**Project kick-off: desktop haptic interface for the hand**

Our group studies how people grasp and feel virtual objects. For these experiments we need a desktop robot arm with a five-fingered hand. It stands opposite a seated operator, follows the right hand and pushes back on all five fingertips. We will build two a year for our own laboratory.

**Force and motion**
- 3.6 N at each fingertip, in any direction, on all five at once. Full-force contacts last a few seconds; the average is half that or less.
- Force measured in three directions at each fingertip, up to 4 N.
- Each fingertip contact works from 80 to 105 mm from the root of its robot finger, and 25° to either side.
- The palm reaches 350 mm from the arm's shoulder and moves at 0.4 m/s with the arm outstretched.
- The arm swings 95° to either side. The hand turns 80° either way about three axes.

**Operator**
- Thumbs up to 21 mm wide, fingers up to 18 mm, little fingers up to 15 mm.
- Any finger must pull free below 6 N.
- Sleeves and hands must stay out of the arm's drives.

**Bench and supply**
- The benches have M8 threaded holes, 40 mm deep, on a 300 mm square.
- Footprint of the stand at most 370 x 370 mm, without the plug. Total mass at most 15 kg, as one person moves it.
- Our control box gives 24 V at 12 A through its stop button, and a separate 24 V at 1 A that stays on.
- After a stop the arm must not fall, and must still know its position.
- Dry laboratory air.

**Cost**
Aim for €45,000 a unit in bought parts and outside work, with no money for tooling. Students will service it, so a failed finger should be exchangeable as a unit.

## Design

### What five fingertips ask of the arm

Five contacts at 3.6 N make 18 N. At worst the fingers point straight away from the wrist, with their tips about 0.23 m from it. The hand must follow in position and orientation, so the arm needs six axes. Each finger needs three, to push in any direction. That makes 21 motors.

The links are 190 mm from shoulder to elbow, 100 mm to the wrist and 107 mm to the palm's face: 397 mm of reach. The shoulder stands 428 mm above the bench, so a hanging upper arm keeps its elbow axis 238 mm above it.

### Where the motors and the weight go

| Choice | Alternative | Why it loses | Chosen |
|---|---|---|---|
| Finger motors | In the forearm, pulling cables | Cables for 15 drives would have to cross three wrist axes that each turn ±90° | In the fingers and their roots |
| Elbow motor | Across the elbow | 125 mm long on a 50 mm wide arm | Along the arm, with a right-angle gear pair |
| Side-swing motor | On the swing axis | 58 mm of motor stands where the hand tips back | Beside the wrist, with three gears |
| Holding the stand | Ballast | Uses up the 15 kg | Four M8 bolts to the bench |

Loose on its feet, the stand would tip from an estimated 13 N with the arm raised and turned back. The bolts are therefore required.

### Torque, axis by axis

The link weights are estimates: upper arm 1.0 kg, forearm 0.35, wrist 0.59, hand 0.98. Outstretched, they load the shoulder with about 7.2 N m.

| Axis | Needed, N m | Rated / peak, N m |
|---|---|---|
| A1 swivel | 18 N × 0.52 m = 9.4 | 15 / 21 |
| A2 shoulder | 9.4 + 7.2 = 16.6 | 15 / 21 |
| A3 elbow | 18 N × 0.33 m + 2.7 = 8.6 | 7.6 / 11 |
| A4 to A6 wrist | 18 N × 0.23 m + 1.0 = 5.1 | 4.8 / 6.6 |
| F1 spread | 3.6 N × 0.12 m = 0.43 | 0.81 / 1.18 |
| F2 base | 0.43 | 0.49 / 0.82 |
| F3 middle | 3.6 N × 0.048 m = 0.17 | 0.188 / 0.27 |

A2 to A6 pass their rating by up to about 13% in the worst pose. The brief's contacts of a few seconds allow that.

A1 and A2 use 30 W motors with 375:1 heads: 5000 rpm / 375 = 80°/s, or 0.55 m/s at the outstretched palm.

### Shoulder and elbow

A1 and A2 use the same design of bearing cartridge, which halves the number of different pieces in the two. Its two 20 mm bore bearings stand 22 mm apart. A tilting moment of about 17 N m loads each with about 0.8 kN, and the gearhead gives torque alone.

At the elbow an 11-tooth pinion drives a 22-tooth face gear. At peak the teeth carry 11 N m / 15 mm = 730 N, too much to hang on a gearhead's shaft. The pinion's hardened shank therefore runs in two needle bearings.

### A wrist the hand can swing round

The hand hangs by two ears on a cross that holds the A6 motor. The ears sweep a 38 mm radius. The A5 motor stands 49.5 mm out, and its 11 mm radius leaves 0.5 mm.

The hubs of A5 and A6 are each clamped on an 8 mm shaft with a 1 mm flat. A steel bar presses on the flat with 3 kN, and the flat stays shut to 3 kN × 2.65 mm = 7.9 N m, above the 6.6 peak.

### Fingers as exchangeable units

Two motors lie 13 mm apart in a block at each finger's root, and the third slides into the first link. The links are 72 and 46 mm long. Two dowels and two screws hold a finger on the hand base.

A bought three-axis 5 N sensor forms the second link's body. A magnet in the tip holds a 7 mm steel ball under the operator's finger holder. Pulled straight off, it lets go at about 5 N, so the joint is also the release.

The finger pinions sit overhung on 2 mm shafts. At F2 the teeth carry 0.43 N m / 7.15 mm = 60 N, more than such gearheads are usually rated for. Only 2.9 mm is left there between the pinion's end and the face gear's hub, too little for a second bearing. This stays open: the motors' maker must confirm the load before release, or F2 needs a gearhead with a stronger shaft.

### Processes for two a year

No mould pays back at this volume. Metal pieces come from stock and covers from powder printing.

| Pieces | Material | Process |
|---|---|---|
| Base plate, column, housings, jaws, hand base, motor blocks | Aluminium 6061-T6 | Milled or turned, anodised |
| Face plate | Aluminium 6061-T6 | Laser-cut, anodised |
| Spindles, arm beam, fork arms, cross, hand ears, finger links | Aluminium 7075-T6 | Milled or turned, anodised; near ear left plain |
| Gears | 16MnCr5 | Turned, hobbed or milled, case-hardened |
| Yokes, elbow and cross shafts, nuts, clamp bars | 42CrMo4 | Turned, milled; yoke teeth hobbed and induction-hardened |
| Covers, finger holders | PA12 | Powder-printed; covers painted |
| Boards | FR4 | Etched, reflowed |

Milling asks for rounded inside corners, and for bearing seats that can be bored in one set-up. The fingers' face gears start at the radius where a 60° cutter fits their tooth spaces. Covers are mostly about 2 mm thick, with 0.3 mm seams.

Motors, sensors, bearings, magnets, balls and straps are bought.

### Wires across six moving axes

The harness runs up the column, round the shoulder and through a duct under the upper arm. Three combs grip the wrist's cables, so each loop between them serves one axis. The far fork cover is flat, so that it and its cables pass the column.

The finger driver and sensor boards sit in the palm, so the fingers' leads end there. One cable carries the hand's power and data.

With every bridge at its limit, the motors draw 3 × 2.2 + 3 × 0.82 + about 2.6 A for the fingers = 11.7 A. The 1 A feed keeps logic and encoders alive after a stop.

### Building and servicing

1. Build five finger units and set them on the hand base, the thumb last. Stack the boards and close the hand.
2. Build the stand, with the harness plugged in before the base covers are screwed on from below. Bolt it to the bench, so that it can't tip under the arm. Then build shoulder, upper arm, elbow, forearm and wrist, drawing the harness through.
3. Press the hand's far ear into the cross, then slide in the near ear with its bearing.
4. Fit the fork covers, snap in the cables and home the axes.

The near ear comes off with its bearing, so the hand can be taken off. The far bearing covers the A6 motor's screws, so it must come out too when that motor is changed.

### Check against the brief

- **3.6 N on five fingertips:** met by calculation for short contacts, if the wrist's motors can be had in the length allowed, the finger gearheads stand their overload and the balls hold in their shallow mouths; A2 to A6 rely on peak torque in the worst pose.
- **Force measurement:** met, 5 N in three axes.
- **Fingertip range:** met for the four fingers, 70 to 120 mm and ±30°, where neighbouring fingers give way. Not shown for the thumb, which must keep off the palm's edge when half bent and spread toward the fingers: if that cuts into its 25°, the edge must be cut back.
- **Reach and speed:** met, 397 mm and 0.55 m/s.
- **Swing and hand turning:** met axis by axis, ±110° and ±90°. The controller must bar some combinations, such as A5 and A6 both far out.
- **Finger widths:** met, bores of 24, 20 and 17 mm.
- **Release below 6 N:** met by calculation straight off the magnet, at about 5 N. Missed sideways, by the friction at the mouth's rim, which the ball must climb. The mouth is only 1.2 mm deep, so that its rim meets the ball low down: without friction that takes 5 N × 2.6 mm / 2.3 mm = 5.7 N, where a mouth of 1.7 mm would take 5 N × 3.0 mm / 1.8 mm = 8 N. A friction coefficient of 0.1 already makes the 5.7 N about 7 N. The shallow mouth costs about 0.4 mm of side play, and at a slant the ball can let go at 5 N × 2.64 mm / 3.5 mm = 3.8 N. So the tip must change: by the same sums, a mouth 0.8 mm deep with a magnet of 5.8 N lets go sideways at about 5.8 N with that friction, and at a slant at 3.7 N. Both are close to their limits. Pull tests must settle depth and magnet, so that the ball lets go below 6 N and still holds 3.6 N in every direction; failing that, the tip needs another kind of release.
- **Guarding:** missed at A4, where the wheel's teeth stand 3.5 mm out in front of their hood. Missed at the elbow too: the arm's shell is open underneath to let the A4 motor pass, and this opening is bared when the elbow bends. The A4 hood and the cover below it must reach past the teeth and close them off in front too; the turning wrist leaves only 1 mm there, so room has to be made. The elbow's opening needs a flexible cover that keeps it shut at every angle; where this folds as the A4 motor passes has to be worked out. The A5 gears lie inside covers. The small finger gears run open; they need caps, whose room at full bend has to be checked.
- **Bench holes:** met, 300 mm square, with 36 mm of screw below the feet.
- **Footprint:** met, 335 x 330 mm with the socket.
- **Mass:** specified at 11.8 kg; the pieces add up to an estimated 13.3 kg. To be weighed, but both are under 15 kg.
- **Supply:** to be tested; the two brakes must manage with the remaining 0.3 A, or the bridges' limits must come down.
- **No fall after a stop:** A2 and A3 have brakes. At the motors these must hold 7.2 N m / 375 = 19 mN m and 2.7 N m / 222 = 12 mN m, which their data sheets have yet to show. The wrist has none, so whether the hand sags is to be tested; if it does, the wrist needs brakes too.
- **Position kept:** by the separate feed, if encoders and boards stay within its 1 A; their currents have yet to be added up.
- **Dry air:** met; there are no seals beyond the bearings' shields.
- **Finger exchange:** met, two screws and its plugs. The hand must first come off the wrist, as its back shell closes round the ears. Then its shells come off, and for most fingers the boards too, as they stand in front of the screws.
- **€45,000:** not costed; quotes for bought parts and outside work must settle it. Shared cartridges, five like finger units and covers made without moulds serve it.

Two purchases are open. F2's gearheads must be confirmed for their tooth load, as said above. The wrist has room for gear motors 56 and 58 mm long, and units of this torque may be 75 mm or more. They must be confirmed before the wrist is cut.

I have yet to put the longer A4 covers, the elbow's flexible cover, the finger gears' caps and the tips' new mouths and magnets into the model below. All four, and the balls' pull tests, hold up its release, because the operator's hand depends on them.

design.py (build123d, millimetres) builds the pieces and their assembly, and ends with product, the parts list, where each made piece names the folder of its shop programs. Its other words: bodies: what moves as one, the first standing still; joins: how the copies of a body hold; joints: a tree, each at 0 in the pose drawn; stops: copies that meet at the end of a range; couples: gears, screws, belts and cables; cables: drawn only; order: each copy with the way it comes from, and how far; show: about six seconds of the product at work; yearly: how many are made in a year; spec: the ratings, loads, sizes and flows of such a product; drives: what moves each axis; tools: tool points with their payload; tolerances: datums, sizes and fits that matter, by piece. Part 1 of 5:

FILE: design.py
"""Hand HIRO, a five-fingered haptic interface: a six-axis arm on a column carries five three-axis fingers."""

import math
from collections import namedtuple
from functools import cache

from build123d import *


# Every link has +X forward, +Y to the robot's left and +Z up.
UP, DOWN, FRONT, BACK, LEFT, RIGHT = (0, 0, 1), (0, 0, -1), (1, 0, 0), (-1, 0, 0), (0, 1, 0), (0, -1, 0)
ALONG_X, ALONG_Y = Plane((0, 0, 0), x_dir=LEFT, z_dir=FRONT).location, Rot(-90, 0, 0)
Screws = namedtuple("Screws", "standard size length seats")
Gear = namedtuple("Gear", "module teeth angle shift addendum", defaults=(20, 0, 1))
FaceGear = namedtuple("FaceGear", "pinion teeth inner outer tip root fillet")  # tip, root: from the pinion's axis
Motor = namedtuple("Motor", "head head_length can length pilot pilot_height shaft shaft_length flat bolts bolt_circle bolt_size encoder", defaults=[0])
Bearing = namedtuple("Bearing", "bore outside width flange flange_width", defaults=(0, 0))
Comb = namedtuple("Comb", "place foot lanes")
Finger = namedtuple("Finger", "name pivot fan twist spread_range spread base middle lean")


def seat(x, y, z, way):
    """A place whose Z points along way."""
    return Plane((x, y, z), z_dir=way).location


def circle_of(diameter, count, z, start=45):
    return [Rot(0, 0, start + 360 * k / count) * Pos(diameter / 2, 0, z) for k in range(count)]


def polar(radius, angle):
    return radius * math.cos(math.radians(angle)), radius * math.sin(math.radians(angle))


def press(diameter):
    """The N7 seat for a bearing of this size."""
    return round(diameter - (0.02 if diameter > 18 else 0.01), 2)


def centres(first, second):
    return first.module * (first.teeth + second.teeth) / 2


def corner_angle(side, other, opposite):
    """The angle between two sides of a triangle."""
    return math.degrees(math.acos((side ** 2 + other ** 2 - opposite ** 2) / (2 * side * other)))


# ---- Standards
PITCH = {1.6: 0.35, 2: 0.4, 2.5: 0.45, 3: 0.5, 4: 0.7, 5: 0.8, 6: 1}  # ISO 261 coarse
CLEARANCE = {1.6: 1.8, 2: 2.2, 2.2: 2.5, 2.5: 2.7, 2.9: 3.4, 3: 3.4, 4: 4.5, 5: 5.5, 6: 6.6, 8: 9}  # ISO 273
COUNTERBORE = {1.6: 3.4, 2: 4.3, 2.2: 4.6, 2.5: 5.2, 2.9: 6.5, 3: 6.5, 4: 8, 5: 10, 6: 11, 8: 15}
CAP_HEAD = {1.6: 3, 2: 3.8, 2.5: 4.5, 3: 5.5, 4: 7, 5: 8.5, 6: 10}
HEX_KEY = {1.6: 1.5, 2: 1.5, 2.5: 2, 3: 2.5, 4: 3, 5: 4, 6: 5}
CAP, SUNK, BUTTON, GRUB, TAPPING = "ISO4762", "ISO10642", "ISO7380", "ISO4026", "TAPPING"
LEAD_IN, EDGE_BREAK, BACKLASH, SEAM = 0.3, 0.5, 0.04, 0.3
TIGHT, SNUG, EASY = 0.005, 0.003, 0.01  # on the radius: m5 under a bearing, k5 under a small one, g6 in a hub
PIN_GRIP, PLAY = 0.02, 0.03  # on the diameter: a pressed dowel, and a seat that slips on or is bonded
B6804, B6801, HK1010, B6700, B688, B626 = Bearing(20, 32, 7), Bearing(12, 21, 5), Bearing(10, 14, 10), Bearing(10, 15, 4), Bearing(8, 16, 5), Bearing(6, 19, 6)
F6704, F6802, F6801, MF74 = Bearing(20, 27, 4, 28.5, 0.8), Bearing(15, 24, 5, 26, 1.1), Bearing(12, 21, 5, 23, 1.1), Bearing(4, 7, 2.5, 8.2, 0.6)

# ---- Axes
SHOULDER_HEIGHT, SHOULDER_OFFSET, ARM_PLANE = 428, 14, 74
UPPER_ARM, FOREARM = 190, 100
FIRST_LINK, SECOND_LINK = 72, 46
A2_POSE, A3_POSE, A4_POSE, A6_POSE = -63, 27, -6, 4.5  # A2 is 0 with the arm hanging, A3 with it straight
A2_RANGE, A2_STOPS, WRIST_RANGE, WRIST_STOP = (-125, 0), (-127, 2), 90, 91
BALL_YAW, STRAIGHT_PITCH, ANGLED_PITCH = 78, (-80, 72), (-78, 57)  # from the axis of the ball's seat
PALM_TWIST = 10  # the fingers close toward the thumb
FINGERS = [  # each knuckle stands far enough from the next for its shaft's head to pass that one's nut
    Finger("thumb", (89, -35, -17), -60, 40, 36, 12, 23, 80, 5),
    Finger("index", (89, -26, 60), -9, 0, 30, 15, 2, 73, 25),
    Finger("middle", (84, -2, 62), 0, 0, 30, 13, -5, 88, 0),
    Finger("ring", (86, 20.5, 55), 9, 0, 30, -5, -1, 82, 10),
    Finger("little", (93, 41, 45), 12, 0, 30, -13, -5, 97, -30),
]
THUMB, INDEX, MIDDLE, RING, LITTLE = FINGERS

# ---- Drives
SWIVEL_MOTOR = Motor(38, 56, 32, 108, 22, 2, 10, 28, 0, 4, 31, 3)
SHOULDER_MOTOR = SWIVEL_MOTOR._replace(length=128)  # with its brake
ELBOW_MOTOR = Motor(32, 48, 30, 125, 19, 1.5, 6, 18, 0.5, 4, 26, 3)
WRIST_MOTOR = Motor(22, 30, 22, 58, 10, 1.5, 6, 16, 0.5, 3, 16, 2, 16)
FLEX_MOTOR = Motor(26, 24, 22, 56, 13, 1.5, 8, 13, 1, 4, 20, 2.5, 16)
BASE_MOTOR = Motor(10, 20, 10, 53, 6, 3.5, 2, 7, 0.2, 0, 0, 0)  # its pilot is an M6 x 0.5 nose
LINK_MOTOR = BASE_MOTOR._replace(head_length=16, length=47)
ROLL_PINION, ROLL_WHEEL = Gear(0.8, 24), Gear(0.8, 50)
SWING_PINION, SWING_IDLER, SWING_WHEEL = Gear(0.8, 17), Gear(0.8, 39), Gear(0.8, 35)
SPREAD_PINION, SECTOR = Gear(0.5, 13), Gear(0.5, 39)
ELBOW_PINION = Gear(1.25, 11, 25, 0.4, 0.7)
ELBOW_GEAR = FaceGear(ELBOW_PINION, 22, 13, 17, 6.1, 8.4, 0.5)
BASE_PINION, MIDDLE_PINION = Gear(0.5, 12, 25, 0, 0.9), Gear(0.5, 10, 25, 0, 0.9)
BASE_GEAR, MIDDLE_GEAR = FaceGear(BASE_PINION, 25, 6.5, 7.8, 2.55, 3.75, 0), FaceGear(MIDDLE_PINION, 21, 5.5, 6.7, 2.05, 3.25, 0)

# ---- Stand; z from the top of the base plate
WALL = 2
FOOT_HEIGHT, PLATE_THICKNESS, PLATE_BACK, PLATE_FRONT, PLATE_WIDTH = 8, 25, -62, 270, 330
PLATE_TOP, PLATE_CHAMFER, PLATE_MIDDLE, FOOT_PITCH = FOOT_HEIGHT + PLATE_THICKNESS, 4, (PLATE_BACK + PLATE_FRONT) / 2, 300
# The owner's four M8 bolts go through the corner holes and the feet into the desk: loose, the stand tips from 13 N with the arm raised and turned right back
DESK_BOLTS = Screws(CAP, 8, 60, [Pos(PLATE_MIDDLE + x * FOOT_PITCH / 2, y * FOOT_PITCH / 2, -9) for x in (-1, 1) for y in (-1, 1)])
BASE_COVER_PROFILE = ((-57, -5), (152, -5), (152, 3), (62, 51, 110), (-47, 51, 5))
BASE_COVER_SECTION = ((-131, -10), (131, -10), (124, 60), (-124, 60))
BASE_COVER_NOTCH = (84, 100, 2)  # for a fingernail, under each side: from x, to x, and its height
BASE_COVER_SCREWS = Screws(TAPPING, 2.9, 13, [seat(x, y, -5, DOWN) for x in (-38, 14, 112) for y in (-118, 118)])
SOCKET_SEAT, SOCKET_THREAD, SOCKET_BOSS = seat(-54, -60, 24, BACK), 20, 9
COLUMN_OUTSIDE, COLUMN_BORE, COLUMN_SUNK, COLUMN_BOLTS = 55, 39, 3, 47
COLUMN_SCREWS = Screws(CAP, 5, 25, [place * Rot(180, 0, 0) for place in circle_of(COLUMN_BOLTS, 4, -17)])
CABLE_SIDE, CABLE_WINDOW, CABLE_INLET, CABLE_OUTLET = -60, 22, 17, 166
COLUMN_COVER_PROFILE = ((32, 28), (32, 194), (30, 199), (30, 237), (34, 250), (34, 345))
BULGE_RADIUS, BULGE_ROWS = 16, ((105, 13), (130, 16), (155, 19.5), (180, 21.5), (205, 22), (250, 22), (300, 22), (345, 22))
COLUMN_COVER_SCREWS = Screws(SUNK, 3, 10, [Rot(0, 0, angle) * seat(COLUMN_COVER_PROFILE[row][0], 0, z, FRONT)
                                           for angle, row, z in ((0, 0, 37), (0, -1, 282), (180, 0, 37), (112, -1, 282), (-112, -1, 282))])

# ---- Bearing cartridge of A1 and A2; z from the foot of its housing
HOUSING_OUTSIDE, HOUSING_LENGTH, REGISTER, REGISTER_HEIGHT = 56, 38, 40, 2
SPINDLE_BEARINGS, SPINDLE_TOP, SPINDLE_FLANGE, SPINDLE_PILOT = (9, 31), 52, 39, 20
MOTOR_PLATE, MOTOR_FACE, KEY_WIDTH, KEYWAY, SPINDLE_HOLLOW, DOWEL = 6, -8, 3, 6.4, 22, 3
GEARHEAD_SCREWS = Screws(SUNK, 3, 16, circle_of(SWIVEL_MOTOR.bolt_circle, SWIVEL_MOTOR.bolts, REGISTER_HEIGHT, 0))
SWIVEL_HOUSING_SCREWS = Screws(CAP, 4, 55, circle_of(COLUMN_BOLTS, 4, HOUSING_LENGTH))
SHOULDER_HOUSING_SCREWS = SWIVEL_HOUSING_SCREWS._replace(length=45)
FLANGE_SCREWS = Screws(CAP, 4, 12, circle_of(30, 4, SPINDLE_TOP + 6))
FLANGE_DOWEL = Pos(0, 15, SPINDLE_TOP - 4)
SWIVEL_STOP, LUG_ANGLE, LUG_SOLE, STOP_CIRCLE = 115, 35, HOUSING_LENGTH + 0.5, 19  # a lug under the spindle's flange meets a screw's head at each end
LUG_REACH, A2_MIDDLE = LUG_ANGLE + math.degrees(math.asin(CAP_HEAD[3] / 2 / STOP_CIRCLE)), sum(A2_STOPS) / 2
STOP_SCREWS = Screws(CAP, 3, 8, [Pos(*polar(STOP_CIRCLE, 90 + side * (travel + LUG_REACH)), HOUSING_LENGTH) for travel in (SWIVEL_STOP, A2_STOPS[1] - A2_MIDDLE) for side in (1, -1)])  # a pair for each axis

# ---- Shoulder; z from the top of the A1 spindle
SHOULDER_RISE, PLATE_GAP, ARM_PLATE = 49, 16.5, 6
BRACKET_FACE = ARM_PLANE + PLATE_GAP - SPINDLE_TOP
SWIVEL_FOOT = SHOULDER_HEIGHT - SHOULDER_RISE - SPINDLE_TOP - PLATE_TOP
COLUMN_TOP = SWIVEL_FOOT - MOTOR_PLATE
A2_AXIS = Pos(-SHOULDER_OFFSET, 0, SHOULDER_RISE)
A2_CARTRIDGE = A2_AXIS * Pos(0, BRACKET_FACE, 0) * Rot(-90, 0, 0)
BARREL_RADIUS, CAP_SEAM, CAP_END, NECK_RADIUS = 33, -45, -112, 34
SHOULDER_COVER_SCREWS = Screws(SUNK, 3, 10, [A2_AXIS * Rot(0, -a, 0) * seat(BARREL_RADIUS, BRACKET_FACE - 5, 0, FRONT) for a in (90, 180)])
SHOULDER_CAP_SCREWS = Screws(TAPPING, 2.9, 9.5, [A2_AXIS * Rot(0, -a, 0) * seat(BARREL_RADIUS - 0.5, CAP_SEAM - 6, 0, FRONT) for a in (150, 230)])

# ---- Upper arm; origin on A2 in the arm's plane, outlines as circles (x, z, radius; negative where hollow)
ARM_HALF, DRUM_RADIUS, DRUM_EDGE, SIDE_TOP, INLAY = 25, 41.5, -34, 42, 1.2
ARM_OUTLINE = ((0, 0, 38), (72, 133, 180), (UPPER_ARM, 0, 19.5), (128, 170, -160), (100, 132, -120))
SIDE_OUTLINE = ((-1, 0, 39.5), (72, 134, 180), (139, -14, 22.5), (118, 199, -190))
INLAY_OUTLINE = ((-2, 1, 25), (74, 190, 221), (142, -10, 11), (105, 150, -151))
KEEL_ROWS = ((-32, 7, -64, -46), (-27, 10, -68, -40), (-10, 14, -68, -28), (30, 19.5, -68, -24), (62, 19.5, -64, -22), (100, 16, -57, -22), (135, 14, -55, -24), (174, 14, -60, -29))
DUCT_MOUTH, MOUTH_RIM, MOUTH_BORE, NOSE_BLEND = Pos(166, 0, -39) * Rot(0, 102, 0), 14, 10, 4
SCOOP_HALF, SCOOP_FLOOR, SCOOP_END = 14.5, 18, 75
BUTT_ANGLE, BUTT_START = 243, 7  # beside the duct, shell and side cover meet square through the round wall
ELBOW_TILT, ELBOW_MOTOR_FACE, MOUNT_HALF, MOUNT_RECESS, MOUNT_SEAT = 16, 40, 13.5, 2, 16
MOUNT_THICKNESS, PINION_JOURNAL, CUP_SEAT = MOUNT_RECESS + 2 * HK1010.width, HK1010.bore - 2 * TIGHT, HK1010.outside - 0.03
ELBOW_LINE = Pos(UPPER_ARM, 0, 0) * Rot(0, -ELBOW_TILT, 0)
ELBOW_MOTOR_SEAT = ELBOW_LINE * Plane((-ELBOW_MOTOR_FACE, 0, 0), x_dir=LEFT, z_dir=FRONT).location
ELBOW_MOTOR_SCREWS = Screws(CAP, 3, 20, circle_of(ELBOW_MOTOR.bolt_circle, ELBOW_MOTOR.bolts, MOUNT_SEAT))
MOUNT_SCREWS = Screws(SUNK, 3, 10, [ELBOW_LINE * seat(MOUNT_THICKNESS / 2 - ELBOW_MOTOR_FACE + x, side * (PLATE_GAP + ARM_PLATE), z, (0, side, 0))
                                    for side in (1, -1) for x in (-4.5, 4.5) for z in (-4.5, 4.5)])
HUB = Pos(0, PLATE_GAP - SPINDLE_TOP, 0) * Rot(-90, 0, 0) * Rot(0, 0, -90 - A2_MIDDLE)
BEAM_THICKNESS, RIB_END = 14, 152
SHELL_SCREWS = Screws(TAPPING, 2.9, 13, [seat(x, PLATE_GAP + ARM_PLATE, -4, LEFT) for x in (55, 90)])
SIDE_SCREWS = Screws(CAP, 3, 12, [seat(x, 33, z, LEFT) for x, z in ((34, -8), (128, -14))])
CROWN_SCREWS = Screws(TAPPING, 2.2, 9.5, [seat(x, ARM_HALF + 1, z, LEFT) for x, z in ((3, 33), (-20, -26.5))])
SQUARE, SQUARE_CORNER, ELBOW_PIN, ELBOW_HUB = 9, 1.7, 13.5, 7.5
ELBOW_PINION_TEETH = (ELBOW_MOTOR_FACE - ELBOW_GEAR.outer - 0.6, ELBOW_MOTOR_FACE - ELBOW_GEAR.inner + 0.4)

# ---- Forearm; origin on the elbow axis
FORK_GAP, FORK_ARM, FORK_HOLLOW, FORK_TOP = 25.5, 5, 31.7, 39
BLOCK_BACK, BLOCK_FACE, BLOCK_FRONT, ROLL_BOSS, FORK_END = 35.5, 44.5, 47, 28, 40
FORK_OUTLINE, FORK_INLAY = ((-1, 0, 18.5), (FORK_END, 0, 13.5)), ((2, 0, 11), (45, 0, 7))
FORK_CROWN = (FORK_INLAY[0], (46, 0, 7))  # it runs on past the inlay, which so has a rim all round
FORK_SCREWS = Screws(BUTTON, 4, 12, [seat(x, FORK_GAP + FORK_ARM + 1, 0, LEFT) for x in (0, FORK_END)])
FORK_DOWEL_LENGTH, FORK_DOWELS = 10, [seat(FORK_END, FORK_GAP + FORK_ARM, z, LEFT) for z in (-5, 5)]
FORK_TAIL, FORK_HALF, FORK_SLIT = -11, 10.5, 1.5
FORK_CLAMP_SCREWS = Screws(CAP, 2.5, 16, [Pos(-7.5, FORK_GAP + FORK_ARM / 2, FORK_HALF)])
FORK_COVER_SCREWS = Screws(CAP, 3, 8, [seat(24, 34, 0, LEFT)])
FLAT_COVER_TOP = 34  # the far cover is flat, so that the cables that cross it pass the column
FLAT_COVER_SCREWS = FORK_COVER_SCREWS._replace(standard=SUNK)
ROLL_BACK, ROLL_FRONT, ROLL_PRELOAD = BLOCK_BACK - F6802.flange_width, BLOCK_FRONT + F6802.flange_width, 0.02  # the outer faces of A4's bearings
ROLL_TEETH, ROLL_SHOULDER, ROLL_DROP, ROLL_MOTOR_FACE = (ROLL_FRONT + 0.5, 53), 17.6, centres(ROLL_PINION, ROLL_WHEEL), 37
ROLL_MOTOR_SEAT = Plane((ROLL_MOTOR_FACE, 0, -ROLL_DROP), x_dir=UP, z_dir=FRONT).location
ROLL_PINION_TEETH, WRIST_MOTOR_PLATE = [x - ROLL_MOTOR_FACE for x in ROLL_TEETH], 3.5
WRIST_MOTOR_SCREWS = Screws(CAP, 2, 8, circle_of(WRIST_MOTOR.bolt_circle, WRIST_MOTOR.bolts, WRIST_MOTOR_PLATE, 0))
ROLL_COVER_SECTION = ((-21, -47, 12), (21, -47, 12), (24.2, 23.6, 22.5), (-24.2, 23.6, 22.5))
ROLL_COVER_SCREWS = Screws(CAP, 2.5, 8, [seat(FORK_END, side * 18.5, -19, (0, side, 0)) for side in (1, -1)])
ROLL_COVER_BACK, ROLL_COVER_STEP, ROLL_COVER_FRONT, BLOCK_ARM = 30, 45.3, 49.5, 8
ROLL_HOOD_SCREWS = Screws(CAP, 2, 5, [Pos(FORK_END + 2, side * 14.5, BLOCK_ARM + 1.5) for side in (1, -1)])
ROLL_END_SCREWS = Screws(SUNK, 4, 10, [seat(ROLL_BACK - 3, 0, 0, BACK)])
# A4 and A5 each have a pin that lands in a round seat just past either end of the range
STOP_SEAT, ROLL_PIN_LENGTH, SWING_PIN_LENGTH, SWING_PIN_DEPTH = DOWEL + 0.6, 6, 8, 5
ROLL_STOP_RADIUS, ROLL_PIN_TIP = (ROLL_BOSS + STOP_SEAT) / 2, BLOCK_FRONT - 0.5

# ---- Wrist; origin where A4, A5 and A6 cross
POST_BACK, POST_FRONT, POST_HALF, POST_PILOT, POST_BOLTS, JAW_GAP, JAW = 54 - FOREARM, 60.5 - FOREARM, 12.5, 8, 21, 16, 6
POST_SCREWS = Screws(SUNK, 3, 10, [seat(POST_FRONT, 0, 0, FRONT) * place for place in circle_of(POST_BOLTS, 4, 0)])
JAW_SCREWS = Screws(CAP, 3, 12, [seat((POST_BACK + POST_FRONT) / 2, y, side * (JAW_GAP + JAW), (0, 0, side)) for side in (1, -1) for y in (-3.5, 3.5)])
JAW_DOWEL, JAW_DOWELS = 2, [seat((POST_BACK + POST_FRONT) / 2, y, side * JAW_GAP, (0, 0, side)) for side in (1, -1) for y in (-9.5, 9.5)]
TOP_COVER_TOP, TOP_COVER_WALL, JAW_LUG = 29.5, 1.7, (-38, -30, 27.5)
JAW_NOSE, JAW_HORN = 10.2, 14.5
SWING_STOP_RADIUS = JAW_NOSE + STOP_SEAT / 2
TOP_COVER_SCREWS = Screws(SUNK, 2, 6, [seat(-34, side * (POST_HALF + TOP_COVER_WALL), 24.5, (0, side, 0)) for side in (1, -1)])
# The A5 train lies under the lower jaw; its motor stands behind the far corner, outside the circle that the hand's ears sweep
SWING_MOTOR_OUT, SWING_MOTOR_ANGLE, IDLER_OUT, EAR_REACH = 49.5, 225, centres(SWING_WHEEL, SWING_IDLER), 38
IDLER_ANGLE = SWING_MOTOR_ANGLE - corner_angle(SWING_MOTOR_OUT, IDLER_OUT, centres(SWING_IDLER, SWING_PINION))
IDLER_AT, SWING_MOTOR_AT = polar(IDLER_OUT, IDLER_ANGLE), polar(SWING_MOTOR_OUT, SWING_MOTOR_ANGLE)
SWING_MOTOR_SEAT = Pos(*SWING_MOTOR_AT, -JAW_GAP) * Rot(180, 0, 0)
TRAIN_TOP, TRAIN_WIDTH, TRAIN_PLATE_TOP, TRAIN_BOTTOM, IDLER_BOSS = -23, 6, -30, -35, 9
SWING_PINION_TEETH = (-JAW_GAP - TRAIN_TOP, TRAIN_WIDTH - JAW_GAP - TRAIN_TOP)
IDLER_PIN_SEAT, IDLER_PIN_LENGTH = Pos(*IDLER_AT, TRAIN_BOTTOM + 0.5), 18
PILLAR, PILLARS, TRUNNION_FLAT = 8, ((-24, 6.5), (-22, -35.5)), 1
TRAIN_PLATE_SCREWS = Screws(CAP, 3, 16, [seat(x, y, TRAIN_BOTTOM + 3, DOWN) for x, y in PILLARS])
# The hubs of A5 and A6 each have a steel bar that two screws draw down on the shaft's flat; z from the flat, y along the shaft
CLAMP_HALF, CLAMP_WIDTH, CLAMP_HEIGHT, CLAMP_GAP, CLAMP_ROOM, SWING_HUB = 9, 4.8, 5, 0.3, 5, 20
CLAMP_SCREWS = Screws(CAP, 2.5, 12, [Pos(x, 0, CLAMP_HEIGHT) for x in (-6.3, 6.3)])
SWING_CLAMP = Plane((B688.bore / 2 - TRUNNION_FLAT, 0, TRAIN_BOTTOM + CLAMP_ROOM / 2), x_dir=LEFT, z_dir=FRONT).location
TRAIN_COVER_NOSE, TRAIN_COVER_WALL, TRAIN_COVER_SHALLOW, TRAIN_COVER_DEEP = 17.2, 1.6, -37.5, -44
TRAIN_COVER_OUTLINE = ((0, 0, TRAIN_COVER_NOSE), (-27, TRAIN_COVER_NOSE - 6, 6), (*IDLER_AT, 18.6), (*SWING_MOTOR_AT, 11.3), (*PILLARS[1], 6.5), (*IDLER_AT, 18.6), (-6.3, -18, -0.8))
TRAIN_COVER_SCREWS = Screws(CAP, 3, 8, [seat(-26, -3, TRAIN_BOTTOM - 3, DOWN)])
TRAIN_SIDE_SCREWS = Screws(SUNK, 2, 10, [seat(-16, TRAIN_COVER_NOSE, -JAW_GAP - JAW / 2, LEFT)])
# The hand has an ear at each end of the cross, and each ear a hub in a flanged bearing
CROSS_HALF, CROSS_BLOCK, CROSS_COLLAR, CROSS_BACK, CROSS_FRONT, FLEX_PLATE, FLEX_LEAD = 15, 8, 5.2, -28, 29, 3, 21
FLEX_MOTOR_FACE, EAR_SHOULDER, EAR_STANDOFF = -21.5, 22, 1.5
FLEX_SEATS = (press(F6704.outside), F6704.outside)  # N7 at the far end; H7 at the near end, where the bearing slides in and out with its ear
FLEX_MOTOR_SEAT = Pos(0, FLEX_MOTOR_FACE, 0) * Rot(90, 0, 0)
FLEX_MOTOR_SCREWS = Screws(SUNK, 2.5, 8, circle_of(FLEX_MOTOR.bolt_circle, FLEX_MOTOR.bolts, FLEX_PLATE))
CROSS_ENDS = [seat(0, CROSS_BACK, 0, RIGHT), seat(0, CROSS_FRONT, 0, LEFT)]
EAR_INNER, EAR_OUTER, CRANK_BACK, CRANK_OUTER, CRANK_INNER, CRANK_HALF = CROSS_BACK - EAR_STANDOFF, -34.5, 16.5, -22.8, -17.8, 6
CAP_INNER, CAP_FACE, CAP_RADIUS, CAP_FLAT, CAP_NECK = CROSS_FRONT + EAR_STANDOFF, 35, 14.5, 12.6, 8
FLEX_CLAMP = Pos(0, EAR_INNER - CLAMP_ROOM / 2, FLEX_MOTOR.shaft / 2 - FLEX_MOTOR.flat)
FLEX_HORN_BACK, FLEX_HORN_END = -12.5, -32  # the far ear lands on one of two horns just past either end of A6
FLEX_LEAD_SEAT, LEAD_BUSH = seat(CROSS_HALF, FLEX_LEAD, 0, FRONT), 6  # the way out for the motor's lead
FLEX_OUTPUT_SEAT = FLEX_MOTOR_SEAT * Rot(0, 0, 90)

# ---- Combs that grip the wrist's cables: a place (y along the cables, z out of the seats), how far its foot reaches down, and each lane's x and diameter
HAND_CABLE, WRIST_LEAD, COMB_LENGTH, COMB_PITCH, COMB_FLOOR = 3.5, 2, 4, 3.8, 0.1
COMB_SEAT, COMB_LANES = COMB_FLOOR + HAND_CABLE / 2, ((0, HAND_CABLE), (COMB_PITCH, WRIST_LEAD), (-COMB_PITCH, WRIST_LEAD))  # hand, A6, A5
ELBOW_COMB = Comb(Rot(0, 40, 0) * Plane((0, -FLAT_COVER_TOP, 12), x_dir=FRONT, z_dir=RIGHT).location, 2, COMB_LANES)
WRIST_COMB = Comb(Pos(-26.5, -POST_HALF - TOP_COVER_WALL, 23.2) * Rot(0, 15, 0) * Plane((0, 0, 0), x_dir=DOWN, z_dir=RIGHT).location, 1, COMB_LANES)
CROSS_COMB = Comb(Plane((CROSS_HALF + 4.6, 13, 11), x_dir=RIGHT, z_dir=FRONT).location, 4.6, ((0, HAND_CABLE), (-COMB_PITCH, WRIST_LEAD)))
CROSS_CLIP_SCREWS = Screws(CAP, 2, 6, [seat(CROSS_HALF + WALL, CROSS_BLOCK - 3.5, z, FRONT) for z in (-11.5, 11.5)])

# ---- A Hall switch on each arm axis and the magnet that passes it
HOME_MAGNET, HOME_MAGNET_HEIGHT = 3, 2
HOME_SWITCHES = [Pos(0, -18.5, HOUSING_LENGTH), Pos(0, -18.5, HOUSING_LENGTH), seat(UPPER_ARM, PLATE_GAP, -13, RIGHT), seat(BLOCK_FACE, -17, 2, FRONT),
                 seat(-13, 0, JAW_GAP + 1, DOWN), seat(CROSS_HALF, CROSS_FRONT - 2.5, 0, FRONT)]
HOME_MAGNETS = [seat(0, -17, SPINDLE_TOP - 7, DOWN), seat(0, -17, SPINDLE_TOP - 7, DOWN), seat(0, PLATE_GAP - 5, -13.5, LEFT), seat(ROLL_TEETH[0] + HOME_MAGNET_HEIGHT, -15.5, 2, BACK),
                Pos(-12.5, 0, CROSS_HALF - HOME_MAGNET_HEIGHT), seat(17, CAP_INNER + HOME_MAGNET_HEIGHT, 0, RIGHT)]

# ---- Hand; the mechanism stands in the palm's frame, the shells in their own
HAND_OFFSET, PALM = Pos(17, 22, 0), Rot(0, 0, -PALM_TWIST)  # the shells' origin from the wrist's centre, and the palm's from that
FLOOR_BACK, FLOOR_FRONT, SHELF_FRONT, SHELF, HAND_BOTTOM, HAND_SIDE, THUMB_WALL = 46, 49, 75, 4.5, -61, 49.5, (-27, -9)
FOOT_THICKNESS, FOOT_HALF = 5, EAR_SHOULDER / 2
LEAD_WINDOW, GROMMET = (-14, 14, 13, 24), 0.8  # y and z
SIDE_OPENING = (53, 68, -46, 6)  # x and z; it gives a way to the boards' supply plug
HAND_SCREWS = Screws(CAP, 3, 8, [seat(FLOOR_BACK - FOOT_THICKNESS, y, z, BACK) for y in (-26, -12, 28) for z in (-7, 7)])
SOCKET_STANDOFF, SOLDER_CUPS = 12, 8  # it stands off the floor, so that its wires can turn before the first board
HAND_SOCKET_FOOT = Plane((FLOOR_BACK, 20, -30), x_dir=UP, z_dir=BACK).location  # D-subminiature, shell size E
HAND_SOCKET_SEAT = HAND_SOCKET_FOOT * Pos(0, 0, SOCKET_STANDOFF)
JACK_POSTS = Screws(CAP, 3, 4, [Pos(x, 0, 1) * Rot(0, 0, 90) for x in (-12.5, 12.5)])
SPACER, STUD, BOARD, DRIVER_BOARD, FACE_PLATE = 6, 4, 1, 1.6, 2
STACK_SEAT = Plane((FLOOR_FRONT, 18, -22.5), x_dir=LEFT, z_dir=FRONT).location
CARD_SIZE, CARD_HOLES = (54, 71), [(x, y) for x in (-23, 23) for y in (-31.5, 31.5)]
DRIVER_SIZE, DRIVER_HOLES = (110, 62), [(x, y) for x in (-51, 51) for y in (-27, 27)]
DRIVER_SEAT, BASE_CARD_SEAT = Pos(12, 64, 0), Pos(12, -62, 0) * Rot(0, 0, 90)
THERMAL_PAD, THERMAL_PAD_SEAT = (50, 40, 7), DRIVER_SEAT * Pos(-17, 0, 0)  # under the three servo bridges and the 12 V converter, clear of the plugs' pins
# Connectors on the boards as (x, y, turn)
FINGER_PORTS = [(-23, y, 270) for y in (-17, 1, 19)] + [(x, 31.5, 180) for x in (-9.5, 9.5)]
RIBBON_PORT, SENSING_PORT, LAN_PORT, SENSOR_BUS_PORT, HAND_SUPPLY = (0, -30, 0), FINGER_PORTS[0], FINGER_PORTS[2], (0, -31.5, 0), (23.3, -5, 90)
MOTOR_PORTS = [(x, -26, 0) for x in (-38, -20, -2, 13.5, 26, 38.5)]
INLET_PORT, THROUGH_PORT, HAND_PORT, DRIVER_RIBBON_PORT = (-48, -9.5, 90), (-20, 26, 0), (-6, 26, 0), (49.5, 0, 90)
BOARD_POSTS = [DRIVER_SEAT * Pos(x, y) for x, y in DRIVER_HOLES] + [BASE_CARD_SEAT * Pos(x, y) for x, y in CARD_HOLES]
BOARD_SCREWS = Screws(CAP, 2.5, 5, [post * Pos(0, 0, SPACER + (DRIVER_BOARD if k < 4 else BOARD)) for k, post in enumerate(BOARD_POSTS)])
FACE_PLATE_BACK = FLOOR_FRONT + 4 * SPACER + 3 * BOARD
FACE_PLATE_SCREWS = Screws(SUNK, 2.5, 5, [STACK_SEAT * Pos(x, y, FACE_PLATE_BACK + FACE_PLATE - FLOOR_FRONT) for x, y in CARD_HOLES])
SHELL_SEAM, PALM_FACE, PANEL_FACE, SHELL_SIDE, SHELL_BOTTOM, BUMP_BACK, ROOF_EDGE = 78, 90, 94, 45, -63.5, 60, 52
SHELL_BACK, DOME_FRONT, DOME_SIDE, DOME_LEDGE, DOME_ROUND, PANE = 26, 61.5, 42.8, 15.5, 7, 1
BACK_ROUND, BUMP_ROUND = 2.5, 3.5
SHELL_SECTION = ((-71, SHELL_BOTTOM, 14), (SHELL_SIDE, SHELL_BOTTOM, 4), (SHELL_SIDE, 63.5, 15), (-10, 78, 90), (-55, 74, 16), (-51.5, -4.5, 5), (-71, -16, 14))
DOME_SECTION = ((-51.5, -20), (DOME_SIDE, -20), (DOME_SIDE, 63, 18), (-10, 77, 90), (-51.5, 73, 14))
SHELL_PROFILE = ((SHELL_BACK, 90), (SHELL_BACK, -22, 30), (41, SHELL_BOTTOM - 1), (120, SHELL_BOTTOM - 1), (120, 90))
PALM_SECTION = ((-64, SHELL_BOTTOM, 16), (SHELL_SIDE, SHELL_BOTTOM, 4), (SHELL_SIDE, 70), (-57, 70), (-52, 16, 14), (-33, -2, 6), (-64, -16))
PANEL_OUTLINE = ((-19, -56, 6), (20, -32, 30), (12, -23, 41), (22, -14, 28), (-19, 8, 6))
GRIP_NOTCHES = (-34, 23)  # for a fingernail, under the palm shell
PALM_SCREWS = Screws(CAP, 2, 5, [seat(FACE_PLATE_BACK + FACE_PLATE + 3, 22, z, FRONT) for z in (-44, -2)])
WRIST_WINDOW, FAR_BACK, FAR_BACK_FLOOR = (-46, 34, -52, 20), ((0, -36), (18, -36), (33.5, -46, 8), (33.5, -90), (0, -90)), -41  # room for the wrist at the ends of A5 and A6
BLISTER_ROWS = ((29, -47, -64, -57, -55, 5), (31, -46.5, -63.5, -57, -55, 7.5), (36, -44.5, -61, -56.5, -54, 10), (70, -40, -53, -49, -50, 8))  # x, and two centres with their radius
BACK_SCREWS = Screws(CAP, 2.5, 6, [seat(FLOOR_BACK - 3, y, z, BACK) for y, z in ((26, -54), (42, -20), (-24, 25))])
BACK_SCREW_HOLE, WINDOW_DEPTH, BOSS_SLOT = 2.9, 42, (30, 36.5, -22.2, -17.8)  # ISO 273 medium; the slot opens the side screw's counterbore to the wrist's window

# ---- Finger; origin where F1 and F2 cross, Z along the straight finger
MOTOR_DROP = centres(SPREAD_PINION, SECTOR)
BLOCK_NOSE, BLOCK_TAIL, BLOCK_HALF, BLOCK_TOP, BLOCK_SOLE, BLOCK_END = -14, -40.5, 8, 8.5, -22, 3.5
BLOCK_SCREWS = Screws(CAP, 2.5, 8, [seat(x, 0, BLOCK_SOLE - SHELF, DOWN) for x in (-22, -32)])
FLANGE, FLANGE_BOSS, NOSE_PITCH = 1.5, 8, 0.5
SLEEVE_BUSH, SLEEVE_JOURNAL, BUSH_GRIP = Bearing(12, 14, 4), 11.98, 0.05  # the yoke runs in a plain bearing at each end of the block, which comes oversize for an H7 bore
BUSH_TAIL = BLOCK_TAIL - 0.5
MOTOR_FLANGE_SCREWS = Screws(CAP, 2, 5, [seat(BLOCK_NOSE + FLANGE, y, -MOTOR_DROP, FRONT) for y in (-6, 6)])
SECTOR_BACK, PINION_WIDTH, YOKE_BACK, YOKE_TOP, BASE_MOTOR_FACE = -12.4, 2, -8, 4.7, -13
HUB_HALF, EAR_GAP, EAR_HALF, LEG_GAP, FAR_LEG, NEAR_LEG = 4.7, 4.8, 7.2, 7.5, -9.3, 10.3
LEG_HALF, LEG_SOLE, FORK_ROUND, HEAD_HALF, HEAD_TOP = 4, 8.5, 23, 5.4, 5.5
TUBE, TUBE_START, TUBE_END, LINK_MOTOR_FACE, HEAD_FLOOR = 14, 12, 63, 60, 64.8
RING_NUT, RING_NUT_HEIGHT, RING_NUT_SEAT, RING_NUT_SLOT = 8, 2, LINK_MOTOR_FACE + 1.5, 0.6
PINION_SEAT, PINION_HUB, CIRCLIP_SEAT = Pos(0, 0, 5.1), 1.4, BUSH_TAIL - 1.1
SHAFT_FLAT, SHAFT_SQUARE, SQUARE_ROUND, SHAFT_THREAD, COLLAR = 0.45, 5, 1.2, 3, 4.8
SHAFT_HEAD, HEAD_HEIGHT, HEAD_SLOT, NUT_FLATS = 7, 1.3, 1, 6
# Each finger axis is homed on a stop just past its range, at low current
SPREAD_STOP, BASE_STOP, MIDDLE_STOP, STOP_PIN, STOP_RADIUS, YOKE_COLLAR = 39, -37, 115, 2, 7.4, 6.5
STOP_PIN_SEAT = seat(BLOCK_NOSE + 0.1, 0, -STOP_RADIUS, FRONT)
BLOCK_DOWEL, BLOCK_DOWELS = 2, [seat(-27, y, BLOCK_SOLE, DOWN) for y in (-3.5, 3.5)]
CLIP_HEIGHT, LEAD = 27, 1.8
CLIP_SCREWS = Screws(CAP, 1.6, 3, [seat(0, side * 8.3, CLIP_HEIGHT, (0, side, 0)) for side in (1, -1)])
MOTOR_LOCK_SCREWS = Screws(GRUB, 2, 2, [seat(0, TUBE / 2, 57, LEFT)])
BRACKET_SOLE, SENSOR_FOOT, SENSOR_BODY, SENSOR_SPIGOT, SPIGOT_LENGTH = 9, 14, 18, 10, 4.5
SENSOR_SCREWS = Screws(CAP, 2, 6, [seat(0, side * 8.7, 11.2, (0, side, 0)) for side in (-1, 1)])
CAP_FOOT = SENSOR_FOOT + SENSOR_BODY
TIP_SCREWS = Screws(CAP, 1.6, 3, [Rot(0, 0, a) * seat(6, 0, 2.3, FRONT) for a in (0, 90, 180, 270)])
BALL, MAGNET, MAGNET_HEIGHT, TIP_MOUTH, TIP_LIP, TIP_BEND = 7, 6, 4, 8, 1.2, 45  # a deeper lip would hold the ball too hard sideways
STRAIGHT_BALL = Pos(0, 0, SECOND_LINK - CAP_FOOT + BALL / 2 - TIP_LIP)
ANGLED_BALL, TIP_BASE, TIP_BOSS = Pos(3, 0, 16) * Rot(0, TIP_BEND, 0), 6, 4
HOLDER_WALL, HOLDER_RAKE, HOLDER_LENGTH, HOLDER_FLARE, STRAP, STRAP_WIDTH, STRAP_END = 1.2, 35, 21, 0.8, 0.6, 10, -18.5
THUMB_BORE, FINGER_BORE, LITTLE_BORE = 24, 20, 17  # the strap draws each about 3 mm closer
HOLDER_BORES = [THUMB_BORE, FINGER_BORE, FINGER_BORE, FINGER_BORE, LITTLE_BORE]


# ================================================================ Outlines and features

def belt(*circles, inset=0):
    """The face round circles (x, y, radius) taken anticlockwise; a negative radius is a hollow curve, 0 a sharp corner."""
    circles = [(Vector(x, y), r - inset) for x, y, r in circles]
    runs = []
    for (a, ra), (b, rb) in zip(circles, circles[1:] + circles[:1]):
        angle = math.atan2(b.Y - a.Y, b.X - a.X) - math.acos((ra - rb) / (b - a).length)
        out = Vector(math.cos(angle), math.sin(angle))
        runs.append((a + out * ra, b + out * rb, angle))
    edges = []
    for (centre, r), before, after in zip(circles, runs[-1:] + runs, runs):
        if r:
            turn = (after[2] - before[2]) % math.copysign(math.tau, r)
            edges.append(Edge.make_three_point_arc(before[1], centre + Vector(*polar(r, math.degrees(before[2] + turn / 2))), after[0]))
        edges.append(Edge.make_line(after[0], after[1]))
    return Face(Wire(edges))


def outline(*corners, inset=0):
    """The face through corners (x, y) or (x, y, radius)."""
    if sum(a[0] * b[1] - a[1] * b[0] for a, b in zip(corners, corners[1:] + corners[:1])) < 0:
        corners = corners[::-1]
    points, circles = [Vector(*c[:2]) for c in corners], []
    for before, point, after, corner in zip(points[-1:] + points, points, points[1:] + points[:1], corners):
        a, b = (before - point).normalized(), (after - point).normalized()
        side = math.copysign(1, b.cross(a).Z)
        radius = max(corner[2] - side * inset, 0.3) if len(corner) > 2 else 0
        centre = point + (a + b) * ((radius + side * inset) / abs(a.cross(b).Z))
        circles.append((centre.X, centre.Y, side * radius))
    return belt(*circles)


def oblong(x0, x1, y0, y1, radius=0):
    return outline(*[(x, y, radius) if radius else (x, y) for x, y in ((x0, y0), (x1, y0), (x1, y1), (x0, y1))])


def disc(diameter, x=0, y=0):
    return Face(Wire.make_circle(diameter / 2, Plane((x, y, 0))))


def d_bore(diameter, flat):
    """Slips onto a shaft with a flat of that depth on +X."""
    return (disc(diameter + PLAY) & oblong(-diameter, (diameter + PLAY) / 2 - flat, -diameter, diameter)).face()


def oval(half, low, high):
    """A full oval, half wide to each side."""
    side = [(0.8 * half, high - 0.35 * half), (half, (low + high) / 2), (0.75 * half, low + 0.35 * half)]
    points = [(0, low), *side[::-1], (0, high), *[(-x, y) for x, y in side]]
    return Face(Wire([Edge.make_spline([Vector(*point) for point in points], periodic=True, parameters=list(range(9)))]))


def blend(first, second, share):
    return [tuple(a + (b - a) * share for a, b in zip(p, q)) for p, q in zip(first, second)]


def along_x(face, start, end, mode=Mode.ADD, at=Location()):
    """Extrudes a (y, z) face."""
    extrude(at * (Plane.YZ.offset(start) * face), end - start, Plane(at).x_dir, mode=mode)


def along_y(face, start, end, mode=Mode.ADD, at=Location()):
    """Extrudes an (x, z) face."""
    extrude(at * (Plane.XZ.offset(-start) * face), end - start, Plane(at).y_dir, mode=mode)


def along_z(face, start, end, mode=Mode.ADD, at=Location()):
    """Extrudes an (x, y) face."""
    extrude(at * (Plane.XY.offset(start) * face), end - start, Plane(at).z_dir, mode=mode)


def about_z(*profile, mode=Mode.ADD, at=Location()):
    """Revolves a profile of (radius, z) corners."""
    revolve(at * (Plane.XZ * outline(*profile)), Axis(at), mode=mode)


def holes(seats, *profile, at=Location()):
    """Cuts a hole whose wall runs down through (diameter, z) at each seat."""
    wall = [(d / 2, z) for d, z in profile if d]
    tool = Solid.revolve(Plane.XZ * outline((0, profile[0][1]), *wall, (0, profile[-1][1])), 360, Axis.Z)
    with Locations(*[at * place for place in seats]):
        add(tool, mode=Mode.SUBTRACT)


def drill(seats, diameter, depth, at=Location()):
    holes(seats, (diameter, 0), (diameter, -depth), at=at)


def bore(seats, diameter, depth, at=Location()):
    """A seat with a lead-in."""
    holes(seats, (diameter + 2 * LEAD_IN, 0), (diameter, -LEAD_IN), (diameter, -depth), at=at)


def clear(screws, depth, recess=0, at=Location(), hole=0):
    """Clearance holes; recess is the room for the head above its seat."""
    hole, room = hole or CLEARANCE[screws.size], COUNTERBORE[screws.size]
    if screws.standard == SUNK:
        head = 2.24 * screws.size
        wall = [(head + 2 * recess, recess), (hole, (hole - head) / 2)]
    else:
        wall = [(room, recess), (room, 0), (hole, 0)] if recess else [(hole, 0)]
    holes(screws.seats, *wall, (hole, -depth), at=at)


def tap(screws, through=0, at=Location()):
    """Tapped holes: through to that depth, or blind, with room past the screw's tip."""
    size, pitch = screws.size, PITCH[screws.size]
    thread, core = screws.length + 2 * pitch, screws.length + 4 * pitch
    wall = [(size, -through)] if through else [(size, -thread), (size - pitch, -thread), (size - pitch, -core), (0, -core - 0.3 * (size - pitch))]
    holes(screws.seats, (size, 0), *wall, at=at)


def pilot(screws, at=Location()):
    """Holes for thread-forming screws."""
    drill(screws.seats, 0.8 * screws.size, screws.length + 1.5, at=at)


def bosses(screws, diameter, start, end, at=Location()):
    for place in screws.seats:
        along_z(disc(diameter), start, end, at=at * place)


def magnet_pocket(place):
    drill([place * Pos(0, 0, HOME_MAGNET_HEIGHT)], HOME_MAGNET + 0.05, HOME_MAGNET_HEIGHT)


def some(screws, start, stop):
    return screws._replace(seats=screws.seats[start:stop])


def tip_radius(gear):
    return gear.module * (gear.teeth / 2 + gear.addendum + gear.shift)


def root_radius(gear):
    return gear.module * (gear.teeth / 2 - 1.25 + gear.shift)


def base_radius(gear):
    return gear.module * gear.teeth / 2 * math.cos(math.radians(gear.angle))


def half_tooth(gear, roll, backlash=0):
    """Half the angle that a tooth spans where its pressure angle is roll; both in radians."""
    angle = math.radians(gear.angle)
    return (math.pi / 2 + 2 * gear.shift * math.tan(angle) - backlash / gear.module) / gear.teeth + math.tan(angle) - angle - math.tan(roll) + roll


def meshed(first, turn, second, toward):
    """How far the second gear is turned when the first is; it lies at the angle toward."""
    return toward + 180 + (180 + (toward - turn) * first.teeth) / second.teeth


@cache
def involute(gear):
    """A spur gear's outline, with a tooth on +X."""
    base, tip, root = base_radius(gear), tip_radius(gear), root_radius(gear)

    def flank(radius, tooth, side):
        return polar(radius, 360 * tooth / gear.teeth + side * math.degrees(half_tooth(gear, math.acos(min(base / radius, 1)), BACKLASH)))

    low, edges = max(base, root), []
    for k in range(gear.teeth):
        for side in (-1, 1):
            edges.append(Edge.make_three_point_arc(*[flank(r, k, side) for r in (low, (low + tip) / 2, tip)]))
            if root < base:
                edges.append(Edge.make_line(flank(root, k, side), flank(base, k, side)))
        edges.append(Edge.make_three_point_arc(flank(tip, k, -1), polar(tip, 360 * k / gear.teeth), flank(tip, k, 1)))
        edges.append(Edge.make_three_point_arc(flank(root, k, 1), polar(root, 360 * (k + 0.5) / gear.teeth), flank(root, k + 1, -1)))
    return Face(Wire(edges))


def tooth_space(gear, radius):
    """At each radius a face gear is the rack that rolls on its pinion there: the flanks' angle, and how far from the pinion's axis they would meet."""
    rolling = radius * gear.pinion.teeth / gear.teeth
    angle = math.acos(base_radius(gear.pinion) / rolling)
    return angle, rolling * (1 + half_tooth(gear.pinion, angle) / math.tan(angle))


def face_rim(gear, back):
    """The corners of a face gear's rim; its tips are eased at the outer end, where they grow pointed."""
    tip, module = back - gear.tip, gear.pinion.module
    return (gear.outer, tip - 0.3 * module), (gear.outer - module, tip), (gear.inner, tip)


def face_teeth(gear, back):
    """Cuts a face gear's generated tooth spaces; its back, z = 0, lies that far from the pinion's axis."""
    first, last, sections = gear.inner - 0.2, gear.outer + 0.1, []
    for radius in (first + (last - first) * k / 5 for k in range(6)):
        angle, apex = tooth_space(gear, radius)
        mouth, floor = [(apex - depth) * math.tan(angle) for depth in (gear.tip - 0.1, gear.root)]
        root = [(side * floor, back - gear.root, gear.fillet) for side in (-1, 1)] if gear.fillet else [(0, back - apex)]
        sections.append(Plane.YZ.offset(radius) * outline(*root, (mouth, back - gear.tip + 0.1), (-mouth, back - gear.tip + 0.1)).outer_wire())
    with PolarLocations(0, gear.teeth):
        add(Solid.make_loft(sections), mode=Mode.SUBTRACT)

# ================================================================ Stand

def make_base_plate():
    with BuildPart() as plate:
        along_z(oblong(PLATE_BACK, PLATE_FRONT, -PLATE_WIDTH / 2, PLATE_WIDTH / 2, 10), -PLATE_THICKNESS, 0)
        chamfer(plate.edges().group_by(Axis.Z)[-1], PLATE_CHAMFER)
        chamfer(plate.edges().group_by(Axis.Z)[0], EDGE_BREAK)
        bore([Pos()], COLUMN_OUTSIDE + 0.1, COLUMN_SUNK)
        clear(DESK_BOLTS, PLATE_THICKNESS - 9, recess=9)
        mouths = plate.faces().sort_by(Axis.Z)[-1].inner_wires().edges()
        chamfer(mouths.filter_by(lambda edge: math.isclose(2 * edge.radius, COUNTERBORE[DESK_BOLTS.size])), EDGE_BREAK)
        clear(COLUMN_SCREWS, 17, recess=8)
        clear(BASE_COVER_SCREWS, 5, recess=20)
        tap(Screws(CAP, 2.5, STUD, BOARD_POSTS))
    return plate.part


@cache
def base_cover_body(inset):
    with BuildPart() as body:
        along_y(outline(*BASE_COVER_PROFILE, inset=inset), -140, 140)
        along_x(outline(*BASE_COVER_SECTION, inset=inset), -70, 170, Mode.INTERSECT)
        sides = body.faces().sort_by(Axis.Y)
        fillet([edge for side in (sides[0], sides[-1]) for edge in side.edges() if edge.center().Z > 0], 4.5 - inset)
    return body.part


def base_cover(front):
    screws = some(BASE_COVER_SCREWS, 2, 6) if front else some(BASE_COVER_SCREWS, 0, 2)
    with BuildPart() as cover:
        add(base_cover_body(0))
        add(base_cover_body(2.5), mode=Mode.SUBTRACT)
        for place in screws.seats:
            add(base_cover_body(1) & Solid.make_cylinder(4, 60, Plane((place.position.X, place.position.Y, 0))))
        along_z(oblong(SEAM / 2, 170, -140, 140) if front else oblong(-70, -SEAM / 2, -140, 140), 0, 60, Mode.INTERSECT)
        along_z(disc(2 * COLUMN_COVER_PROFILE[0][0] + 1), 40, 60, Mode.SUBTRACT)
        pilot(screws)
        if front:
            along_y(oblong(*BASE_COVER_NOTCH[:2], -2, BASE_COVER_NOTCH[2], 1), -140, 140, Mode.SUBTRACT)
        else:
            along_z(disc(32), -SOCKET_BOSS, 0, at=SOCKET_SEAT)
            drill([SOCKET_SEAT], SOCKET_THREAD + 0.4, SOCKET_BOSS)
    return cover.part


def make_front_base_cover():
    return base_cover(True)


def make_rear_base_cover():
    return base_cover(False)


def make_column():
    """Thick-walled tube; the harness comes in at its foot and leaves below the A1 motor"""
    outside, inside = COLUMN_OUTSIDE / 2, COLUMN_BORE / 2
    with BuildPart() as column:
        about_z((inside, -COLUMN_SUNK), (outside - 0.5, -COLUMN_SUNK), (outside, 0.5 - COLUMN_SUNK), (outside, COLUMN_TOP), (inside, COLUMN_TOP))
        bore([Pos(0, 0, COLUMN_TOP)], REGISTER, 3)
        tap(COLUMN_SCREWS)
        tap(SWIVEL_HOUSING_SCREWS, at=Pos(0, 0, SWIVEL_FOOT))
        tap(COLUMN_COVER_SCREWS, through=16)
        drill([seat(outside + 1, 0, CABLE_INLET, FRONT), Rot(0, 0, CABLE_SIDE) * seat(outside + 1, 0, CABLE_OUTLET, FRONT)], CABLE_WINDOW, 16)
    return column.part


@cache
def column_cover_body(inset):
    with BuildPart() as body:
        bottom, top = COLUMN_COVER_PROFILE[0][1], COLUMN_COVER_PROFILE[-1][1]
        about_z((0, bottom), *[(r - inset, z) for r, z in COLUMN_COVER_PROFILE], (0, top))
        loft([Plane.XY.offset(z) * disc(2 * (BULGE_RADIUS - inset), *polar(reach, CABLE_SIDE)) for z, reach in BULGE_ROWS])
    return body.part


def column_cover(front):
    screws = some(COLUMN_COVER_SCREWS, 0, 2) if front else some(COLUMN_COVER_SCREWS, 2, 5)
    with BuildPart() as cover:
        add(column_cover_body(0))
        add(column_cover_body(WALL), mode=Mode.SUBTRACT)
        for place in screws.seats:
            along_z(disc(10), COLUMN_OUTSIDE / 2 - math.hypot(place.position.X, place.position.Y), -1, at=place)
        along_z(oblong(SEAM / 2, 50, -50, 50) if front else oblong(-50, -SEAM / 2, -50, 50), 0, 400, Mode.INTERSECT)
        clear(screws, 8, recess=0.5)
    return cover.part


def make_front_column_cover():
    return column_cover(True)


def make_rear_column_cover():
    return column_cover(False)


# ================================================================ A1 and A2

def gearhead_seat(at):
    drill([Pos(0, 0, REGISTER_HEIGHT)], SWIVEL_MOTOR.pilot, REGISTER_HEIGHT - MOTOR_FACE, at=at)
    clear(GEARHEAD_SCREWS, REGISTER_HEIGHT - MOTOR_FACE, at=at)


def register(at):
    """The spigot that centres a bearing housing."""
    radius = REGISTER / 2 - 0.02
    about_z((0, 0), (radius, 0), (radius, REGISTER_HEIGHT - LEAD_IN), (radius - LEAD_IN, REGISTER_HEIGHT), (0, REGISTER_HEIGHT), at=at)


def make_motor_plate():
    with BuildPart() as plate:
        along_z(disc(HOUSING_OUTSIDE), -MOTOR_PLATE, 0)
        register(Pos())
        register(Pos(0, 0, -MOTOR_PLATE) * Rot(180, 0, 0))
        gearhead_seat(Pos())
        clear(SWIVEL_HOUSING_SCREWS, HOUSING_LENGTH + MOTOR_PLATE)
    return plate.part


def make_bearing_housing():
    low, high = SPINDLE_BEARINGS
    with BuildPart() as housing:
        about_z((14, 0), (HOUSING_OUTSIDE / 2, 0), (HOUSING_OUTSIDE / 2, HOUSING_LENGTH - 0.5), (HOUSING_OUTSIDE / 2 - 0.5, HOUSING_LENGTH), (14, HOUSING_LENGTH))
        bore([seat(0, 0, 0, DOWN)], REGISTER, low)
        bore([seat(0, 0, low, DOWN), Pos(0, 0, high + B6804.width)], press(B6804.outside), B6804.width)
        clear(SWIVEL_HOUSING_SCREWS, HOUSING_LENGTH)
        tap(STOP_SCREWS)
    return housing.part


def make_spindle():
    """M20 x 1 for the KM4 locknut; DIN 6885 keyway for the gearhead's shaft."""
    shaft, flange, pilot_radius, nut = B6804.bore / 2 + TIGHT, SPINDLE_FLANGE / 2, SPINDLE_PILOT / 2 - 0.02, SPINDLE_BEARINGS[0]
    with BuildPart() as spindle:
        about_z((0, 2.5), (shaft - 0.8, 2.5), (shaft, 3.3), (shaft, nut - 0.5), (shaft - 0.8, nut - 0.5), (shaft - 0.8, nut + 1.5), (shaft, nut + 1.5),
                (shaft, HOUSING_LENGTH), (11.8, HOUSING_LENGTH), (11.8, SPINDLE_TOP - 7), (flange, SPINDLE_TOP - 7), (flange, SPINDLE_TOP),
                (pilot_radius, SPINDLE_TOP), (pilot_radius, SPINDLE_TOP + 2.5), (pilot_radius - 0.5, SPINDLE_TOP + 3), (0, SPINDLE_TOP + 3))
        along_z(disc(SPINDLE_FLANGE) & outline((0, 0), polar(30, 90 - LUG_ANGLE), polar(30, 90 + LUG_ANGLE)), LUG_SOLE, SPINDLE_TOP - 7)
        fillet(spindle.edges().filter_by(Axis.Z).filter_by_position(Axis.Y, 5, 12).filter_by_position(Axis.Z, LUG_SOLE, SPINDLE_TOP - 7), 5.2)
        bore([seat(0, 0, 2.5, DOWN)], SWIVEL_MOTOR.shaft, SPINDLE_HOLLOW)
        along_z(disc(14), SPINDLE_HOLLOW, SPINDLE_TOP + 3, Mode.SUBTRACT)
        along_z(oblong(0, KEYWAY, -KEY_WIDTH / 2, KEY_WIDTH / 2), 0, SPINDLE_HOLLOW, Mode.SUBTRACT)
        tap(FLANGE_SCREWS, through=13)
        drill([FLANGE_DOWEL * Pos(0, 0, 4)], DOWEL - PIN_GRIP, 7)
    return spindle.part


def bearing_spacer(bearing, outside, length):
    """Between two inner rings, so that nut or screw clamps them and not the balls."""
    with BuildPart() as spacer:
        along_z(disc(outside), 0, length)
        drill([Pos(0, 0, length)], bearing.bore + 0.1, length)
    return spacer.part


def make_spindle_spacer():
    return bearing_spacer(B6804, 23, SPINDLE_BEARINGS[1] - SPINDLE_BEARINGS[0] - B6804.width)


def flange_seat(at, recess=0):
    """Pilot bore, dowel hole and screw holes for a spindle's flange."""
    bore([seat(0, 0, SPINDLE_TOP, DOWN)], SPINDLE_PILOT, ARM_PLATE, at=at)
    clear(FLANGE_SCREWS, ARM_PLATE, recess, at)
    drill([FLANGE_DOWEL * Pos(0, 0, 4 + ARM_PLATE + recess)], DOWEL + PLAY, ARM_PLATE + recess, at=at)


def make_shoulder_bracket():
    """Stands on the A1 spindle and carries the A2 cartridge behind the column's axis."""
    with BuildPart() as bracket:
        along_z(outline((-19, -19, 18), (19, -19, 18), (19, BRACKET_FACE), (-19, BRACKET_FACE)), 0, ARM_PLATE)
        along_y(belt((-SHOULDER_OFFSET, SHOULDER_RISE, HOUSING_OUTSIDE / 2), (-13, ARM_PLATE + 7, -7), (-19, ARM_PLATE, 0), (-19, 0, 0), (19, 0, 0), (19, ARM_PLATE + 8, 0)),
                BRACKET_FACE + MOTOR_FACE, BRACKET_FACE)
        register(A2_CARTRIDGE)
        gearhead_seat(A2_CARTRIDGE)
        tap(SHOULDER_HOUSING_SCREWS, through=HOUSING_LENGTH - MOTOR_FACE, at=A2_CARTRIDGE)
        flange_seat(Pos(0, 0, -SPINDLE_TOP))
        tap(SHOULDER_COVER_SCREWS)
    return bracket.part


def shoulder_body(inset):
    with BuildPart() as body:
        along_y(disc(2 * (BARREL_RADIUS - inset)), CAP_SEAM + inset, BRACKET_FACE + 1, at=A2_AXIS)
        about_z((0, 0), (NECK_RADIUS - inset, 0), (NECK_RADIUS - inset, 50 - inset, 20 - inset), (0, 50 - inset))
        along_y(oblong(-29 + inset, 21.5 - inset, 0, 43 - inset), 3, BRACKET_FACE + 1)
    return body.part
